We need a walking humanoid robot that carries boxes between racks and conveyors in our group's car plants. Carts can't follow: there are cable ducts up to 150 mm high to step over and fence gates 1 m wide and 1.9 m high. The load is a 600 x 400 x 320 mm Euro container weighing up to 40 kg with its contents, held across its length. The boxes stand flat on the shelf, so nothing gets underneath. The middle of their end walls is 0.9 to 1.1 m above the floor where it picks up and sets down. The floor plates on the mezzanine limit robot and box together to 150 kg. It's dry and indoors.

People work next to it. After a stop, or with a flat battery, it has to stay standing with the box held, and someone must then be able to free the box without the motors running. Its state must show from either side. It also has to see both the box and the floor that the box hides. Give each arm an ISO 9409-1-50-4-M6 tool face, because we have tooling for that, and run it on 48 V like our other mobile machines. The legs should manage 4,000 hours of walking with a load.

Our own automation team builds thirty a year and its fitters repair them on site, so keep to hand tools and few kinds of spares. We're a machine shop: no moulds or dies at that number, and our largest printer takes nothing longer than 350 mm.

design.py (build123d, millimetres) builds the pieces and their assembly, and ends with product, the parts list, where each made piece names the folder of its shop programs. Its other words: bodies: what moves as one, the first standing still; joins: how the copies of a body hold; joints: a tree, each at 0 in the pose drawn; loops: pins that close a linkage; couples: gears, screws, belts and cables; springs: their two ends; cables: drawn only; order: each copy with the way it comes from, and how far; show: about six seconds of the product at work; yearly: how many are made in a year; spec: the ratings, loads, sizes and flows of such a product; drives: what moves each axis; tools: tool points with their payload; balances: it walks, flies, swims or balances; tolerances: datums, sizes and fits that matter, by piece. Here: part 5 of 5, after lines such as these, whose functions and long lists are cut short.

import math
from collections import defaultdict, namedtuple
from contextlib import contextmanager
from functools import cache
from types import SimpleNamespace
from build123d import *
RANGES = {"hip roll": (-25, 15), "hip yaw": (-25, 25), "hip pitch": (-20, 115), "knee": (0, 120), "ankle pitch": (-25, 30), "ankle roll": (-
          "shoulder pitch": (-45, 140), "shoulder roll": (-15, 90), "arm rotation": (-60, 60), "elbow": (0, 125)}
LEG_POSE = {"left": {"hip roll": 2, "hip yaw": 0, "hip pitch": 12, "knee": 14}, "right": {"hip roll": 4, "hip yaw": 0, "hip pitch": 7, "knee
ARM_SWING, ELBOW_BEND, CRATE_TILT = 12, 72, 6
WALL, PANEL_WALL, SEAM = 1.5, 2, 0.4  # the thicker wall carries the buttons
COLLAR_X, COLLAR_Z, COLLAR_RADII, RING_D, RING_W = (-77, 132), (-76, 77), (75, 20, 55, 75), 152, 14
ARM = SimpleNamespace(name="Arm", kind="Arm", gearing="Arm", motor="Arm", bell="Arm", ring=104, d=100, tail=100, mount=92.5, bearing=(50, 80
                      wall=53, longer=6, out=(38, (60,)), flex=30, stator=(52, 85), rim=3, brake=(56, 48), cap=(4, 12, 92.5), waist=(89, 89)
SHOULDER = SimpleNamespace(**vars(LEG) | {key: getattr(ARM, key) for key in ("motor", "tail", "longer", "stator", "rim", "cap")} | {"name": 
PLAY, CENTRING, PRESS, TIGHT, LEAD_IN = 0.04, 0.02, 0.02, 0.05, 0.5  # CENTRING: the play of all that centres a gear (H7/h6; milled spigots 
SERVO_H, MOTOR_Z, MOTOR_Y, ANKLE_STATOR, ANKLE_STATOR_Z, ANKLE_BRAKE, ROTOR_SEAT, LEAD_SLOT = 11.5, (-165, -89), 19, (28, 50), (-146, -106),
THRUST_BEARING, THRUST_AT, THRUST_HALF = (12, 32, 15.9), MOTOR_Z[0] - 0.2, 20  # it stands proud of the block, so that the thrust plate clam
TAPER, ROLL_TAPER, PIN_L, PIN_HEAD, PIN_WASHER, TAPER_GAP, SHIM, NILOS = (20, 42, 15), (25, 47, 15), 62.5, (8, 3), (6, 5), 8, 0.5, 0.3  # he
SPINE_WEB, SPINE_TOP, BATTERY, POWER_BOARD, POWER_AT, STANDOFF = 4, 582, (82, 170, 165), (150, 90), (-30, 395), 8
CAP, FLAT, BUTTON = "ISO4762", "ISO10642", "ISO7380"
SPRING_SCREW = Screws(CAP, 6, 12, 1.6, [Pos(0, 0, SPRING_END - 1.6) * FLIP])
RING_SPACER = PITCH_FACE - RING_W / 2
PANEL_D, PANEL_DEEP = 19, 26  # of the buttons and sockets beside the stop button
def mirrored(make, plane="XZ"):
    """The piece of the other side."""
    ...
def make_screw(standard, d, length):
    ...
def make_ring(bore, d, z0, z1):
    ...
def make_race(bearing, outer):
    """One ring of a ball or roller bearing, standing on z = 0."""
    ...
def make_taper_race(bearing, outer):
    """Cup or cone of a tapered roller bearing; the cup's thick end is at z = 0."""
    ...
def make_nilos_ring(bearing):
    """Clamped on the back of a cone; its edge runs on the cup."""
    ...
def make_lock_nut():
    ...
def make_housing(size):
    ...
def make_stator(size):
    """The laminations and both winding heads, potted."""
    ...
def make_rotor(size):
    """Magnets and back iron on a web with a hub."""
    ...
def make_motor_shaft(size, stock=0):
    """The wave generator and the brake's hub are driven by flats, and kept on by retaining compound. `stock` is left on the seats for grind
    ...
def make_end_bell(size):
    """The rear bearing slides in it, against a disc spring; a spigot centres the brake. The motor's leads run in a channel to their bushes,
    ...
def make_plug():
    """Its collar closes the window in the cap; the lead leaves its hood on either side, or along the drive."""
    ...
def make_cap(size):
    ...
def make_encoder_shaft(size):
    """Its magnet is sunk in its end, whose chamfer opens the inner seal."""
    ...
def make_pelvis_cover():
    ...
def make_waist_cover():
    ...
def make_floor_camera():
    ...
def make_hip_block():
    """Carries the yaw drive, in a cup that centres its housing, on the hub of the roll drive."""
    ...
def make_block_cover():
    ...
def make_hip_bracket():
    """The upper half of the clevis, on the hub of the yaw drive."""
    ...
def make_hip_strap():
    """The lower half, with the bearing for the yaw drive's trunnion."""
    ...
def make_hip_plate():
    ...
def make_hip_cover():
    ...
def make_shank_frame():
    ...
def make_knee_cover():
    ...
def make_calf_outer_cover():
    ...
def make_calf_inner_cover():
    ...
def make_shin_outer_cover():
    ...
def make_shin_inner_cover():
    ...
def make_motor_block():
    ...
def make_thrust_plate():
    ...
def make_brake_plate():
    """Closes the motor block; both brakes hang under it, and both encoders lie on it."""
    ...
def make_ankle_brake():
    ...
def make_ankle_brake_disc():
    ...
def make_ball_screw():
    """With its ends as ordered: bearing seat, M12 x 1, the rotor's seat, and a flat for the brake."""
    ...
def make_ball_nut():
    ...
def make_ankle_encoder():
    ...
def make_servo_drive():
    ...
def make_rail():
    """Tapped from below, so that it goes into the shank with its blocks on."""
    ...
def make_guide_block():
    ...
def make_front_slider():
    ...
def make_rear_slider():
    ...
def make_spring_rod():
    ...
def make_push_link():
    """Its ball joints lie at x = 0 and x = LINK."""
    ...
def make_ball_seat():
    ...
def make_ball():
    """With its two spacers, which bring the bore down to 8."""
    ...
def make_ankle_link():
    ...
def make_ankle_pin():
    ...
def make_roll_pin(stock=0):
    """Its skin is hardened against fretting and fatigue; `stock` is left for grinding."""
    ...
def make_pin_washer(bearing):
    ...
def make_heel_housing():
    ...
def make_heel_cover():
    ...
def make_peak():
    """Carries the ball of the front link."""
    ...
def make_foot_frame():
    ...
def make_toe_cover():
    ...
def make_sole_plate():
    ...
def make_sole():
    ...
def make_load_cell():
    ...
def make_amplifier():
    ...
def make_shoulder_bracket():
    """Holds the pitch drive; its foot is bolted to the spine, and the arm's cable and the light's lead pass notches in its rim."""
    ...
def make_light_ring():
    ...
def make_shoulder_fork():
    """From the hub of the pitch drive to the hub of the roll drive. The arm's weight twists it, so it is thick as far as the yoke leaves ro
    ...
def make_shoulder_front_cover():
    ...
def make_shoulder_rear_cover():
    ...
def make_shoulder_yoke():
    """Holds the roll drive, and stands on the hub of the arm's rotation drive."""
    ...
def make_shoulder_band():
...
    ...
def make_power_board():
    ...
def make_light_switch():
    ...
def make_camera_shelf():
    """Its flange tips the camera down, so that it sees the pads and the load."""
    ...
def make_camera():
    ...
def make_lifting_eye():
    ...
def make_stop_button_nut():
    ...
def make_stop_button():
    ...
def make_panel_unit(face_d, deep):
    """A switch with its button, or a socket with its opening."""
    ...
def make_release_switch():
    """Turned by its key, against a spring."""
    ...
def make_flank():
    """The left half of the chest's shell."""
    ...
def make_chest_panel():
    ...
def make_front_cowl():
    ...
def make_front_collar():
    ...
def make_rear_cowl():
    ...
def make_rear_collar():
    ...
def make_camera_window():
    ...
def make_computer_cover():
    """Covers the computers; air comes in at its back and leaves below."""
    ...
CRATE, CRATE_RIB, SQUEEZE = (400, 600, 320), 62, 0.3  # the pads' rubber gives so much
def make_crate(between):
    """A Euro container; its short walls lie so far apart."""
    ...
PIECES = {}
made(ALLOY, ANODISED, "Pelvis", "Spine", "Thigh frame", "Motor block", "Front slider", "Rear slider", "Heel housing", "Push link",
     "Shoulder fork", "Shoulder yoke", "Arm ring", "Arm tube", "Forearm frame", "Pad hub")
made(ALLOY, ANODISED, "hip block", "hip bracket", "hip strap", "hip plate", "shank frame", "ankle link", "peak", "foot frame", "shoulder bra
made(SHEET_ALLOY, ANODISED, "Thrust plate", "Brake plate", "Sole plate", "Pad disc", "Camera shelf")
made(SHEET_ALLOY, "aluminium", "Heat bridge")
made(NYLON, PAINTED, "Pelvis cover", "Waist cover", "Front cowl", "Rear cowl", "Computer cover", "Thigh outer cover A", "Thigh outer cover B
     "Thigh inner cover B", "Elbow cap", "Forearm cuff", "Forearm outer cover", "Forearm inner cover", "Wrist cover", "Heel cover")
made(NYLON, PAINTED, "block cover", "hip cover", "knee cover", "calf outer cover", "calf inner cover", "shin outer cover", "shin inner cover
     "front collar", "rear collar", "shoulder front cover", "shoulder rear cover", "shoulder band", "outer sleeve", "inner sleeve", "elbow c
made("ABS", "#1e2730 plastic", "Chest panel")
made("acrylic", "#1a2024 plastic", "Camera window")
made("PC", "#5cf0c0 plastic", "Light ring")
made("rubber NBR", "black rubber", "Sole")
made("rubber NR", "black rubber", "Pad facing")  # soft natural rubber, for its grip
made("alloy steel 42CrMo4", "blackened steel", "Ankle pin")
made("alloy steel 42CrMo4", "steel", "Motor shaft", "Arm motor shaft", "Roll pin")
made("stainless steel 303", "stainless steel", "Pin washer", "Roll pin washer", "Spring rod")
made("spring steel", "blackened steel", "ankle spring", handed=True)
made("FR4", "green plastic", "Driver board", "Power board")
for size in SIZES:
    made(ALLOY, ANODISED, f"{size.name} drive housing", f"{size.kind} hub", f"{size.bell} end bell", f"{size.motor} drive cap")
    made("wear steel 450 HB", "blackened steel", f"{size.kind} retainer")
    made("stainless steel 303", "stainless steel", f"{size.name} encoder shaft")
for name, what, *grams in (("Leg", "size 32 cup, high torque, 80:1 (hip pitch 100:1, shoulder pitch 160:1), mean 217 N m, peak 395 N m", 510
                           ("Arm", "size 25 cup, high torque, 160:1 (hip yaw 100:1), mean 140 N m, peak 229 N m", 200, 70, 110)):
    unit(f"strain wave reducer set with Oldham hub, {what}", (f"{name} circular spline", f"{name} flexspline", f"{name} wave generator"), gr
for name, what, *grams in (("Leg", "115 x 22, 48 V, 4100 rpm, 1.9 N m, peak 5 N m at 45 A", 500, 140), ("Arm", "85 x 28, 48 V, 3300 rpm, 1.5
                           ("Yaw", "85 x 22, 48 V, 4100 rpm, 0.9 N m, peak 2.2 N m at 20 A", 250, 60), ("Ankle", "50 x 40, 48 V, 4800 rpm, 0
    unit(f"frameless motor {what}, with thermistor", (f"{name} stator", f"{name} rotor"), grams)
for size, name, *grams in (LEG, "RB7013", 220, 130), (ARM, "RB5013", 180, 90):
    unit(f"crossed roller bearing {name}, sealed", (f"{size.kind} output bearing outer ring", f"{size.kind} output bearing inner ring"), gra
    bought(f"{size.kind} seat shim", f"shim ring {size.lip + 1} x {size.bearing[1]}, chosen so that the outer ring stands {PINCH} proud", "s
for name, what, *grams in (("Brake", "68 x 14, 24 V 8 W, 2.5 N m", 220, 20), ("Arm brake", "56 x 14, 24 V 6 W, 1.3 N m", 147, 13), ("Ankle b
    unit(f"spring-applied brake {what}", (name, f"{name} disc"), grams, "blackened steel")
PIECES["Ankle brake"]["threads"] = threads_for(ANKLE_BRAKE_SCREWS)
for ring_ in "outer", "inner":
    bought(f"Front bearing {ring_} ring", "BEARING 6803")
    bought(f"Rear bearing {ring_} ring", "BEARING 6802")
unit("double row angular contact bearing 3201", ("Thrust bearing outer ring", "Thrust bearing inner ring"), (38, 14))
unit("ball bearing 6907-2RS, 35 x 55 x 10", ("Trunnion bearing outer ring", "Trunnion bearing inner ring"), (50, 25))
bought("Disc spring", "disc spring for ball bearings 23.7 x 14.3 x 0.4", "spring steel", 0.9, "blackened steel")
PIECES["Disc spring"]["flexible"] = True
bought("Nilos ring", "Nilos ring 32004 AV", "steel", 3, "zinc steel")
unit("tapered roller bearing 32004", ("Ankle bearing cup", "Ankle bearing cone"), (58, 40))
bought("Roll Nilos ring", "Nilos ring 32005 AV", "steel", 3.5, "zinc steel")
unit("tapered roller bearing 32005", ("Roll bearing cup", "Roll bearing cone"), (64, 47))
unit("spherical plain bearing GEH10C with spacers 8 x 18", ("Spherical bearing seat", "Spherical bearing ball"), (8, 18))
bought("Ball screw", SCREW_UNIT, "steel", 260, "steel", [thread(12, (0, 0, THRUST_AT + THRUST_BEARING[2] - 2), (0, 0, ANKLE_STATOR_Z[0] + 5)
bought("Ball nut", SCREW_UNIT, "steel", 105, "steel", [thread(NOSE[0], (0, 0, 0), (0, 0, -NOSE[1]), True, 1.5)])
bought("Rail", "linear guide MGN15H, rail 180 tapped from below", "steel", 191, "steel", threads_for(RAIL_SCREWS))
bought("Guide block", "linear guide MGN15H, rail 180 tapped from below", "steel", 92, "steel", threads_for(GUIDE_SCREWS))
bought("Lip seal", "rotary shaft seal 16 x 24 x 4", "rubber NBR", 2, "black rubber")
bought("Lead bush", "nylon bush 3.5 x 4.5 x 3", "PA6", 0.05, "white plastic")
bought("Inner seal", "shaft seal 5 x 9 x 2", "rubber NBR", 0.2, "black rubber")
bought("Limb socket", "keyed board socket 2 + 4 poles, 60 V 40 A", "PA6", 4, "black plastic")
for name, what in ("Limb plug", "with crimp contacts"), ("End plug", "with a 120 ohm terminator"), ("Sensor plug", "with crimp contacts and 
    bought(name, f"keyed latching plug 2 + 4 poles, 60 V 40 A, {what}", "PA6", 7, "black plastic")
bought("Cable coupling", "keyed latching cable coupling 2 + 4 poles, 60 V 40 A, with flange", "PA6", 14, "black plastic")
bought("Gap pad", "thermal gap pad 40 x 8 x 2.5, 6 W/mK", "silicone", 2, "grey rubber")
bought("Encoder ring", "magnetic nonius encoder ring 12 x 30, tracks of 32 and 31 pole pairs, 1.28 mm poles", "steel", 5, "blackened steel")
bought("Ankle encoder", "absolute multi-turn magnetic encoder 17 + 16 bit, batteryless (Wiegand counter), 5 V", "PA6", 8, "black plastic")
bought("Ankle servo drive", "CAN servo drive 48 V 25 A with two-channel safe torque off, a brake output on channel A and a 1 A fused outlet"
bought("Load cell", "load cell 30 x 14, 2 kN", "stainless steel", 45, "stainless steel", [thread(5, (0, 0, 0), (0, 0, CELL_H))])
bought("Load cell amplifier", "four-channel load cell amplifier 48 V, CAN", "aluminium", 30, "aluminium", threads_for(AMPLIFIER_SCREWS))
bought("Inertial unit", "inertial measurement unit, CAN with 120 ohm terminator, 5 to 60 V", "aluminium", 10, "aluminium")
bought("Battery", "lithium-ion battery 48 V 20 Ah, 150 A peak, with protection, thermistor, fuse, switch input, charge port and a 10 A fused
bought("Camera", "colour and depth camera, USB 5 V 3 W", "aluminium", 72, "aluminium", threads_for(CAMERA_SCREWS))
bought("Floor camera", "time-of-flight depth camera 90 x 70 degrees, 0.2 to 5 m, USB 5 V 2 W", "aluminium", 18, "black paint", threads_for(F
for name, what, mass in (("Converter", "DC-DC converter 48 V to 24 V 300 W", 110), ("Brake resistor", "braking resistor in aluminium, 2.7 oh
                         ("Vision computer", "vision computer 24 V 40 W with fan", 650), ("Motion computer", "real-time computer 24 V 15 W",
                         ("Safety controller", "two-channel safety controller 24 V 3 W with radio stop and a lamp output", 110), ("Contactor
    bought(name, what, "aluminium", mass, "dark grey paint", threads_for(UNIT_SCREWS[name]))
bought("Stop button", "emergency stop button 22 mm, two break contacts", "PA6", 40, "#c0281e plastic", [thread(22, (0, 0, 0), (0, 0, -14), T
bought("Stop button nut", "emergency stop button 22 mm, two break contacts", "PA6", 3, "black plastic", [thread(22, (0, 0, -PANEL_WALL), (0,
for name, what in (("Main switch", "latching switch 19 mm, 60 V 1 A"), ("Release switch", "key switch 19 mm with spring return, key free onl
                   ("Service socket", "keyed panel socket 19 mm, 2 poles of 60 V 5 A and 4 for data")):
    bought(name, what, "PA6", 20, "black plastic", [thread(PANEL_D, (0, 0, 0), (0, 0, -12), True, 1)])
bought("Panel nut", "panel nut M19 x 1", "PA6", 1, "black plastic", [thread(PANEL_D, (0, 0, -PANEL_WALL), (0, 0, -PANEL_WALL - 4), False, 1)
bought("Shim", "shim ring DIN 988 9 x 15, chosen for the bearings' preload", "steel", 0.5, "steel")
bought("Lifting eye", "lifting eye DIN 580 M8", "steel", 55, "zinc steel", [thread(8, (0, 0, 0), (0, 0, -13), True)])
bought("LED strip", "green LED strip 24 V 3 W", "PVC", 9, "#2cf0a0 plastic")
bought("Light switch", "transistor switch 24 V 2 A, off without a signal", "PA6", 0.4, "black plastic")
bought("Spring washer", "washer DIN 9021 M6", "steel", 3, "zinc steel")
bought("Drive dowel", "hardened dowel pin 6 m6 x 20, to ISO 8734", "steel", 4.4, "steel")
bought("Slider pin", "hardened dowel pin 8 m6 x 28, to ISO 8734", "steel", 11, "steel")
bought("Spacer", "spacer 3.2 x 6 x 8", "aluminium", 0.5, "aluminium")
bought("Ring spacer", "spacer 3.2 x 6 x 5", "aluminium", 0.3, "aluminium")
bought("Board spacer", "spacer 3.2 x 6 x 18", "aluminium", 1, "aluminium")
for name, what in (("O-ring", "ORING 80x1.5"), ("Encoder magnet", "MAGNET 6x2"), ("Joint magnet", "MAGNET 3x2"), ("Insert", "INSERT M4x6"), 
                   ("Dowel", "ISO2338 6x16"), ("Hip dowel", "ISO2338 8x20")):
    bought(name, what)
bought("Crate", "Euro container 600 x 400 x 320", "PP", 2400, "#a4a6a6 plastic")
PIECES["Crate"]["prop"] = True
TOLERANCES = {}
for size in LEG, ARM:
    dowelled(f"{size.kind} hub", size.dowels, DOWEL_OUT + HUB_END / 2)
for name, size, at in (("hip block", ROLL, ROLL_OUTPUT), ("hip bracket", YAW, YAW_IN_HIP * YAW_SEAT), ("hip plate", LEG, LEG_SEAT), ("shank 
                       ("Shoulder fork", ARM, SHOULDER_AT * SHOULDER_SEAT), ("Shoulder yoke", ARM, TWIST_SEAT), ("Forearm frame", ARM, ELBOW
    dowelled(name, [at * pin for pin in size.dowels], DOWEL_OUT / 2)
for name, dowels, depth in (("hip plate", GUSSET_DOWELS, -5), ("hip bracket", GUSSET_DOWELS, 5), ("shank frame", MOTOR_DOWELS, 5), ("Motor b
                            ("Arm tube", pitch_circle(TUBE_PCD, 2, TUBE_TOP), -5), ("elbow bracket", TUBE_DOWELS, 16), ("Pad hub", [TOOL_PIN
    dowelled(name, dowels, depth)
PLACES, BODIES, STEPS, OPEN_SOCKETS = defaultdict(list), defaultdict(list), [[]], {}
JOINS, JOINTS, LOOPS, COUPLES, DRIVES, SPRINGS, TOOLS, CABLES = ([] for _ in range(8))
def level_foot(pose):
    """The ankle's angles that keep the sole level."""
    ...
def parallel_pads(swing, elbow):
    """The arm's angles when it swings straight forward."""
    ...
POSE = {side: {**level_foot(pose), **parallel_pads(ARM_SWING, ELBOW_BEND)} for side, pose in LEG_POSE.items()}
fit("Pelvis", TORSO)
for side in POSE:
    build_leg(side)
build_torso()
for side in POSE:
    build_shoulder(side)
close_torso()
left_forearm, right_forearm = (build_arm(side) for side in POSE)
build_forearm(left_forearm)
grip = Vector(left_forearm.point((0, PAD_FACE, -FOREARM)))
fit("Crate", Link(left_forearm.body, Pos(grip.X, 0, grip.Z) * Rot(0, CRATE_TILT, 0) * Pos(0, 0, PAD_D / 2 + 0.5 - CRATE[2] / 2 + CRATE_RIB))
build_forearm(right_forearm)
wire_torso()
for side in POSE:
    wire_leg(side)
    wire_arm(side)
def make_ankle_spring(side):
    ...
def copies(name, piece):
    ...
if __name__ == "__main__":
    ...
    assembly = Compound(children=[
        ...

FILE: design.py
        *copies("End plug", make_plug()),  # End plug
        *copies("Left hip plate", make_hip_plate()),  # Left hip plate
        *copies("Left shank frame", make_shank_frame()),  # Left shank frame
        *copies("Ankle bearing cup", make_taper_race(TAPER, True)),  # Ankle bearing cup
        *copies("Ankle bearing cone", make_taper_race(TAPER, False)),  # Ankle bearing cone
        *copies("Motor block", make_motor_block()),  # Motor block
        *copies("Ball screw", make_ball_screw()),  # Ball screw
        *copies("Ball nut", make_ball_nut()),  # Ball nut
        *copies("Thrust plate", make_thrust_plate()),  # Thrust plate
        *copies("Thrust bearing outer ring", make_race(THRUST_BEARING, True)),  # Thrust bearing outer ring
        *copies("Thrust bearing inner ring", make_race(THRUST_BEARING, False)),  # Thrust bearing inner ring
        *copies("Lock nut", make_lock_nut()),  # Lock nut
        *copies("Ankle rotor", make_ring(ROTOR_SEAT, ANKLE_STATOR[0] - 1, ANKLE_STATOR_Z[0] + 5, ANKLE_STATOR_Z[1] - 4)),  # Ankle rotor
        *copies("Encoder magnet", make_ring(0, 6, 0, 2)),  # Encoder magnet
        *copies("Front slider", make_front_slider()),  # Front slider
        *copies("Push link", make_push_link()),  # Push link
        *copies("Spherical bearing seat", make_ball_seat()),  # Spherical bearing seat
        *copies("Spherical bearing ball", make_ball()),  # Spherical bearing ball
        *copies("Slider pin", make_ring(0, 8, 0, 28)),  # Slider pin
        *copies("Ankle stator", make_ring(ANKLE_STATOR[0], ANKLE_STATOR[1] - PLAY, *ANKLE_STATOR_Z)),  # Ankle stator
        *copies("Ankle servo drive", make_servo_drive()),  # Ankle servo drive
        *copies("Rear slider", make_rear_slider()),  # Rear slider
        *copies("Brake plate", make_brake_plate()),  # Brake plate
        *copies("Ankle brake", make_ankle_brake()),  # Ankle brake
        *copies("Ankle brake disc", make_ankle_brake_disc()),  # Ankle brake disc
        *copies("Ankle encoder", make_ankle_encoder()),  # Ankle encoder
        *copies("Stud", make_ring(0, 6, -16, 0)),  # Stud
        *copies("Spring rod", make_spring_rod()),  # Spring rod
        *copies("Left ankle spring", make_ankle_spring("left")),  # Left ankle spring
        *copies("Spring washer", make_ring(6.4, 18, 0, SPRING_SCREW.grip)),  # Spring washer
        *copies("Rail", make_rail()),  # Rail
        *copies("Guide block", make_guide_block()),  # Guide block
        *copies("Left foot frame", make_foot_frame()),  # Left foot frame
        *copies("Load cell amplifier", make_amplifier()),  # Load cell amplifier
        *copies("Inertial unit", make_imu()),  # Inertial unit
        *copies("Load cell", make_load_cell()),  # Load cell
        *copies("Heel housing", make_heel_housing()),  # Heel housing
        *copies("Left toe cover", make_toe_cover()),  # Left toe cover
        *copies("Left ankle link", make_ankle_link()),  # Left ankle link
        *copies("Ankle pin", make_ankle_pin()),  # Ankle pin
        *copies("Nilos ring", make_nilos_ring(TAPER)),  # Nilos ring
        *copies("Roll pin", make_roll_pin()),  # Roll pin
        *copies("Roll bearing cup", make_taper_race(ROLL_TAPER, True)),  # Roll bearing cup
        *copies("Roll bearing cone", make_taper_race(ROLL_TAPER, False)),  # Roll bearing cone
        *copies("Roll Nilos ring", make_nilos_ring(ROLL_TAPER)),  # Roll Nilos ring
        *copies("Roll pin washer", make_pin_washer(ROLL_TAPER)),  # Roll pin washer
        *copies("Shim", make_ring(9, 15, PIN_L, PIN_L + SHIM)),  # Shim
        *copies("Pin washer", make_pin_washer(TAPER)),  # Pin washer
        *copies("Heel cover", make_heel_cover()),  # Heel cover
        *copies("Left peak", make_peak()),  # Left peak
        *copies("Sole plate", make_sole_plate()),  # Sole plate
        *copies("Sole", make_sole()),  # Sole
        *copies("Left calf outer cover", make_calf_outer_cover()),  # Left calf outer cover
        *copies("Left calf inner cover", make_calf_inner_cover()),  # Left calf inner cover
        *copies("Left shin outer cover", make_shin_outer_cover()),  # Left shin outer cover
        *copies("Left shin inner cover", make_shin_inner_cover()),  # Left shin inner cover
        *copies("Left knee cover", make_knee_cover()),  # Left knee cover
        *copies("Left hip cover", make_hip_cover()),  # Left hip cover
        *copies("Right hip block", mirrored(make_hip_block)),  # Right hip block
        *copies("Right block cover", mirrored(make_block_cover)),  # Right block cover
        *copies("Right hip bracket", mirrored(make_hip_bracket)),  # Right hip bracket
        *copies("Right hip strap", mirrored(make_hip_strap)),  # Right hip strap
        *copies("Right hip plate", mirrored(make_hip_plate)),  # Right hip plate
        *copies("Right shank frame", mirrored(make_shank_frame)),  # Right shank frame
        *copies("Right ankle spring", make_ankle_spring("right")),  # Right ankle spring
        *copies("Right foot frame", mirrored(make_foot_frame)),  # Right foot frame
        *copies("Right toe cover", mirrored(make_toe_cover)),  # Right toe cover
        *copies("Right ankle link", mirrored(make_ankle_link)),  # Right ankle link
        *copies("Right peak", mirrored(make_peak)),  # Right peak
        *copies("Right calf outer cover", mirrored(make_calf_outer_cover)),  # Right calf outer cover
        *copies("Right calf inner cover", mirrored(make_calf_inner_cover)),  # Right calf inner cover
        *copies("Right shin outer cover", mirrored(make_shin_outer_cover)),  # Right shin outer cover
        *copies("Right shin inner cover", mirrored(make_shin_inner_cover)),  # Right shin inner cover
        *copies("Right knee cover", mirrored(make_knee_cover)),  # Right knee cover
        *copies("Right hip cover", mirrored(make_hip_cover)),  # Right hip cover
        *copies("Pelvis cover", make_pelvis_cover()),  # Pelvis cover
        *copies("Waist cover", make_waist_cover()),  # Waist cover
        *copies("Floor camera", make_floor_camera()),  # Floor camera
        *copies("Spine", make_spine()),  # Spine
        *copies("Converter", make_unit("Converter")),  # Converter
        *copies("Brake resistor", make_unit("Brake resistor")),  # Brake resistor
        *copies("Vision computer", make_unit("Vision computer")),  # Vision computer
        *copies("Motion computer", make_unit("Motion computer")),  # Motion computer
        *copies("Safety controller", make_unit("Safety controller")),  # Safety controller
        *copies("Contactor", make_unit("Contactor")),  # Contactor
        *copies("Spacer", make_ring(3.2, 6, 0, STANDOFF)),  # Spacer
        *copies("Power board", make_power_board()),  # Power board
        *copies("Light switch", make_light_switch()),  # Light switch
        *copies("Camera shelf", make_camera_shelf()),  # Camera shelf
        *copies("Camera", make_camera()),  # Camera
        *copies("Left shoulder bracket", make_shoulder_bracket()),  # Left shoulder bracket
        *copies("Shoulder drive housing", make_housing(SHOULDER)),  # Shoulder drive housing
        *copies("Shoulder end bell", make_end_bell(SHOULDER)),  # Shoulder end bell
        *copies("Shoulder encoder shaft", make_encoder_shaft(SHOULDER)),  # Shoulder encoder shaft
        *copies("Arm drive housing", make_housing(ARM)),  # Arm drive housing
        *copies("Arm stator", make_stator(ARM)),  # Arm stator
        *copies("Arm motor shaft", make_motor_shaft(ARM)),  # Arm motor shaft
        *copies("Arm rotor", make_rotor(ARM)),  # Arm rotor
        *copies("Arm drive cap", make_cap(ARM)),  # Arm drive cap
        *copies("Arm encoder shaft", make_encoder_shaft(ARM)),  # Arm encoder shaft
        *copies("Left flank", make_flank()),  # Left flank
        *copies("Insert", make_ring(4, 5, -6, 0)),  # Insert
        *copies("Right shoulder bracket", mirrored(make_shoulder_bracket)),  # Right shoulder bracket
        *copies("Right flank", mirrored(make_flank)),  # Right flank
        *copies("Battery", make_battery()),  # Battery
        *copies("Chest panel", make_chest_panel()),  # Chest panel
        *copies("Rear cowl", make_rear_cowl()),  # Rear cowl
        *copies("Left rear collar", make_rear_collar()),  # Left rear collar
        *copies("Right rear collar", mirrored(make_rear_collar)),  # Right rear collar
        *copies("Lifting eye", make_lifting_eye()),  # Lifting eye
        *copies("Front cowl", make_front_cowl()),  # Front cowl
        *copies("Left front collar", make_front_collar()),  # Left front collar
        *copies("Right front collar", mirrored(make_front_collar)),  # Right front collar
        *copies("Camera window", make_camera_window()),  # Camera window
        *copies("Computer cover", make_computer_cover()),  # Computer cover
        *copies("Stop button", make_stop_button()),  # Stop button
        *copies("Stop button nut", make_stop_button_nut()),  # Stop button nut
        *copies("Release switch", make_release_switch()),  # Release switch
        *copies("Main switch", make_panel_unit(14, 0.5)),  # Main switch
        *copies("Panel nut", make_ring(PANEL_D, 24, -PANEL_WALL - 4, -PANEL_WALL)),  # Panel nut
        *copies("Charging socket", make_panel_unit(12, 12)),  # Charging socket
        *copies("Service socket", make_panel_unit(12, 12)),  # Service socket
        *copies("Light ring", make_light_ring()),  # Light ring
        *copies("Ring spacer", make_ring(3.2, 6, 0, RING_SPACER)),  # Ring spacer
        *copies("LED strip", make_ring(RING_D - 12, RING_D - 8, -6, 3)),  # LED strip
        *copies("Shoulder fork", make_shoulder_fork()),  # Shoulder fork
        *copies("Arm ring", make_arm_ring()),  # Arm ring
        *copies("Arm tube", make_arm_tube()),  # Arm tube
        *copies("Left elbow bracket", make_elbow_bracket()),  # Left elbow bracket
        *copies("Sensor plug", make_plug()),  # Sensor plug
        *copies("Left elbow cover", make_elbow_cover()),  # Left elbow cover
        *copies("Left outer sleeve", make_outer_sleeve()),  # Left outer sleeve
        *copies("Left inner sleeve", make_inner_sleeve()),  # Left inner sleeve
        *copies("Shoulder yoke", make_shoulder_yoke()),  # Shoulder yoke
        *copies("Left shoulder band", make_shoulder_band()),  # Left shoulder band
        *copies("Left shoulder front cover", make_shoulder_front_cover()),  # Left shoulder front cover
        *copies("Left shoulder rear cover", make_shoulder_rear_cover()),  # Left shoulder rear cover
        *copies("Right elbow bracket", mirrored(make_elbow_bracket)),  # Right elbow bracket
        *copies("Right elbow cover", mirrored(make_elbow_cover)),  # Right elbow cover
        *copies("Right outer sleeve", mirrored(make_outer_sleeve)),  # Right outer sleeve
        *copies("Right inner sleeve", mirrored(make_inner_sleeve)),  # Right inner sleeve
        *copies("Right shoulder band", mirrored(make_shoulder_band)),  # Right shoulder band
        *copies("Right shoulder front cover", mirrored(make_shoulder_front_cover)),  # Right shoulder front cover
        *copies("Right shoulder rear cover", mirrored(make_shoulder_rear_cover)),  # Right shoulder rear cover
        *copies("Forearm frame", make_forearm_frame()),  # Forearm frame
        *copies("Forearm cuff", make_forearm_cuff()),  # Forearm cuff
        *copies("Forearm outer cover", make_forearm_outer_cover()),  # Forearm outer cover
        *copies("Forearm inner cover", make_forearm_inner_cover()),  # Forearm inner cover
        *copies("Wrist cover", make_wrist_cover()),  # Wrist cover
        *copies("Dowel", make_ring(0, 6, 0, 16)),  # Dowel
        *copies("Pad hub", make_pad_hub()),  # Pad hub
        *copies("Pad disc", make_pad_disc()),  # Pad disc
        *copies("Pad facing", make_pad_facing()),  # Pad facing
        *copies("Elbow cap", make_elbow_cap()),  # Elbow cap
        *copies("Crate", make_crate(2 * (SQUEEZE - grip.Y))),  # Crate
        *copies("Cap screw M3x6", make_screw(CAP, 3, 6)),  # Cap screw M3x6
        *copies("Cap screw M3x8", make_screw(CAP, 3, 8)),  # Cap screw M3x8
        *copies("Cap screw M3x10", make_screw(CAP, 3, 10)),  # Cap screw M3x10
        *copies("Cap screw M3x12", make_screw(CAP, 3, 12)),  # Cap screw M3x12
        *copies("Cap screw M3x14", make_screw(CAP, 3, 14)),  # Cap screw M3x14
        *copies("Cap screw M3x16", make_screw(CAP, 3, 16)),  # Cap screw M3x16
        *copies("Cap screw M3x25", make_screw(CAP, 3, 25)),  # Cap screw M3x25
        *copies("Cap screw M4x12", make_screw(CAP, 4, 12)),  # Cap screw M4x12
        *copies("Cap screw M4x16", make_screw(CAP, 4, 16)),  # Cap screw M4x16
        *copies("Cap screw M4x20", make_screw(CAP, 4, 20)),  # Cap screw M4x20
        *copies("Cap screw M5x25", make_screw(CAP, 5, 25)),  # Cap screw M5x25
        *copies("Cap screw M6x12", make_screw(CAP, 6, 12)),  # Cap screw M6x12
        *copies("Cap screw M6x20", make_screw(CAP, 6, 20)),  # Cap screw M6x20
        *copies("Cap screw M6x25", make_screw(CAP, 6, 25)),  # Cap screw M6x25
        *copies("Cap screw M6x55", make_screw(CAP, 6, 55)),  # Cap screw M6x55
        *copies("Cap screw M8x16", make_screw(CAP, 8, 16)),  # Cap screw M8x16
        *copies("Cap screw M8x30", make_screw(CAP, 8, 30)),  # Cap screw M8x30
        *copies("Button screw M8x30", make_screw(BUTTON, 8, 30)),  # Button screw M8x30
        *copies("Countersunk screw M3x8", make_screw(FLAT, 3, 8)),  # Countersunk screw M3x8
        *copies("Countersunk screw M3x10", make_screw(FLAT, 3, 10)),  # Countersunk screw M3x10
        *copies("Countersunk screw M4x8", make_screw(FLAT, 4, 8)),  # Countersunk screw M4x8
        *copies("Countersunk screw M4x10", make_screw(FLAT, 4, 10)),  # Countersunk screw M4x10
        *copies("Countersunk screw M4x12", make_screw(FLAT, 4, 12)),  # Countersunk screw M4x12
        *copies("Countersunk screw M4x20", make_screw(FLAT, 4, 20)),  # Countersunk screw M4x20
        *copies("Countersunk screw M4x25", make_screw(FLAT, 4, 25)),  # Countersunk screw M4x25
        *copies("Countersunk screw M5x10", make_screw(FLAT, 5, 10)),  # Countersunk screw M5x10
        *copies("Countersunk screw M6x20", make_screw(FLAT, 6, 20)),  # Countersunk screw M6x20
        *copies("Countersunk screw M6x25", make_screw(FLAT, 6, 25)),  # Countersunk screw M6x25
        *copies("Countersunk screw M6x35", make_screw(FLAT, 6, 35)),  # Countersunk screw M6x35
        *copies("Countersunk screw M6x45", make_screw(FLAT, 6, 45)),  # Countersunk screw M6x45
        *copies("Countersunk screw M8x20", make_screw(FLAT, 8, 20)),  # Countersunk screw M8x20
        *copies("Countersunk screw M8x25", make_screw(FLAT, 8, 25)),  # Countersunk screw M8x25
        *copies("Countersunk screw M8x40", make_screw(FLAT, 8, 40)),  # Countersunk screw M8x40
    ])


def stride(seconds, swing=ARM_SWING, **legs):
    move = {}
    for side, drawn in POSE.items():
        pose = {**level_foot(legs.get(side, STANDING)), **parallel_pads(swing, ARM_SWING + ELBOW_BEND - swing)}
        move.update({f"{side} {name}": round(pose[name] - drawn[name], 3) for name in RANGES})
    return {"move": move, "seconds": seconds, "steady": not legs}


STANDING, STEPPING = LEG_POSE["left"], {"hip roll": -4, "hip yaw": 12, "hip pitch": 52, "knee": 80}
LIFT = range(ARM_SWING + 6, 37, 6)

product = {
    "name": "40 biped robot",
    "yearly": 30,

    "pieces": PIECES,
    "tolerances": TOLERANCES,
    "bodies": dict(BODIES),
    "joins": JOINS,
    "joints": JOINTS,
    "loops": LOOPS,
    "couples": COUPLES,
    "springs": SPRINGS,
    "drives": DRIVES,
    "tools": TOOLS,
    "balances": True,
    # 48 V, 150 A peak: battery, contactor, power board, and from there six fused branches: two to each leg (35 A, cores of 4 mm2) and one to each arm (20 A, 2 mm2).
    # The motion computer keeps each branch under its fuse and all six under the battery's peak. Above 57 V the power board's chopper feeds the brake resistor in pulses of 21 A.
    # Its 10 A fuse blows within five seconds if the chopper sticks; the resistor's thermostat and the chopper's sense line go to the safety controller, which then stops the robot.
    # 48 V, 10 A: from the battery's fused outlet to the converter, so that the controls run while the contactor is open. The main switch turns the whole battery
    # on and off; its wires go by the charging socket, and from there in one cable with the charger's to the battery.
    # 24 V, 12 A: converter, power board, and from there, through the light switch, each light ring behind its own 0.3 A resetting fuse and 10 ohm, so that a short there can't pull the rail down,
    # and, behind a 5 A fuse, by the controls' cable the safety controller, the contactor's coil and both computers.
    # By the same cable the safety controller keeps the light switch on while both stop lines are up, and pulses it twice a second when either is down.
    # 12 V, 5 V and 3.3 V: made on each driver board for its gates, encoders, bus and controller; 5 V for both cameras and the torso's inertial unit comes from the computers.
    # A branch's cable carries 48 V, a CAN bus and both stop lines from drive to drive. Hip: roll, yaw, pitch, end plug. Knee: coupling, knee, rear and front ankle servo drive,
    # and on their 1 A outlet the load cell amplifier (with four load cells and the foot's inertial unit). Arm: shoulder pitch, shoulder roll, arm rotation, elbow, and on
    # the fused sensor plug the forearm's inertial unit. Each bus ends in 120 ohm on the power board, and in the end plug or the inertial unit.
    # A lead is laid with its crimped contacts, which are then pushed into its plugs; an extractor frees them. At the power board its thin cores go to the small socket beside the large one
    # Each driver board has a bridge for its motor (45 A peak in the phases, 30 A from the cable), an input for the winding's thermistor, an output that holds its 24 V brake open
    # with pulses of 48 V (0.35 A), and both encoder chips on its underside. Each ankle motor (25 A peak) has a wire of 1.5 mm2 for each phase and a lead for its thermistor;
    # these, its brake and its encoder are plugged into its servo drive. The vision computer feeds its own fan.
    # The stop button, the radio stop and a flat battery go to the safety controller. It gives the robot one second to stand on both feet, with hips at 5 and knees at 14 degrees, then drops both stop lines, either of which
    # takes the supply off all bridges' gate drivers, so that the motors are dead; line A also closes all twenty brakes. Then it opens the contactor, and the robot stands without power.
    # Brake release, 48 V, 3 A: while the key holds the release switch over, the battery's outlet feeds the six branches past the open contactor and raises line A alone; if the battery is flat, a pack
    # on the service socket does so. Line B stays low, so no motor can turn. Drives that wake with A but without B open the brakes of shoulder roll and arm rotation, so that the pads can be pushed apart;
    # the others open one by one on a command from the service socket, with the robot hung by its lifting eyes.
    "cables": CABLES,
    "order": STEPS[0],
    "show": [stride(0.9, right=STEPPING), stride(0.7, right=STANDING), stride(0.8, left=STEPPING), stride(0.7, left=STANDING),
             *(stride(0.35, swing) for swing in (*LIFT, *reversed(LIFT[:-1]), ARM_SWING)), stride(0.6, **LEG_POSE)],
    "spec": {"grams": 81000, "volts": 48},
}
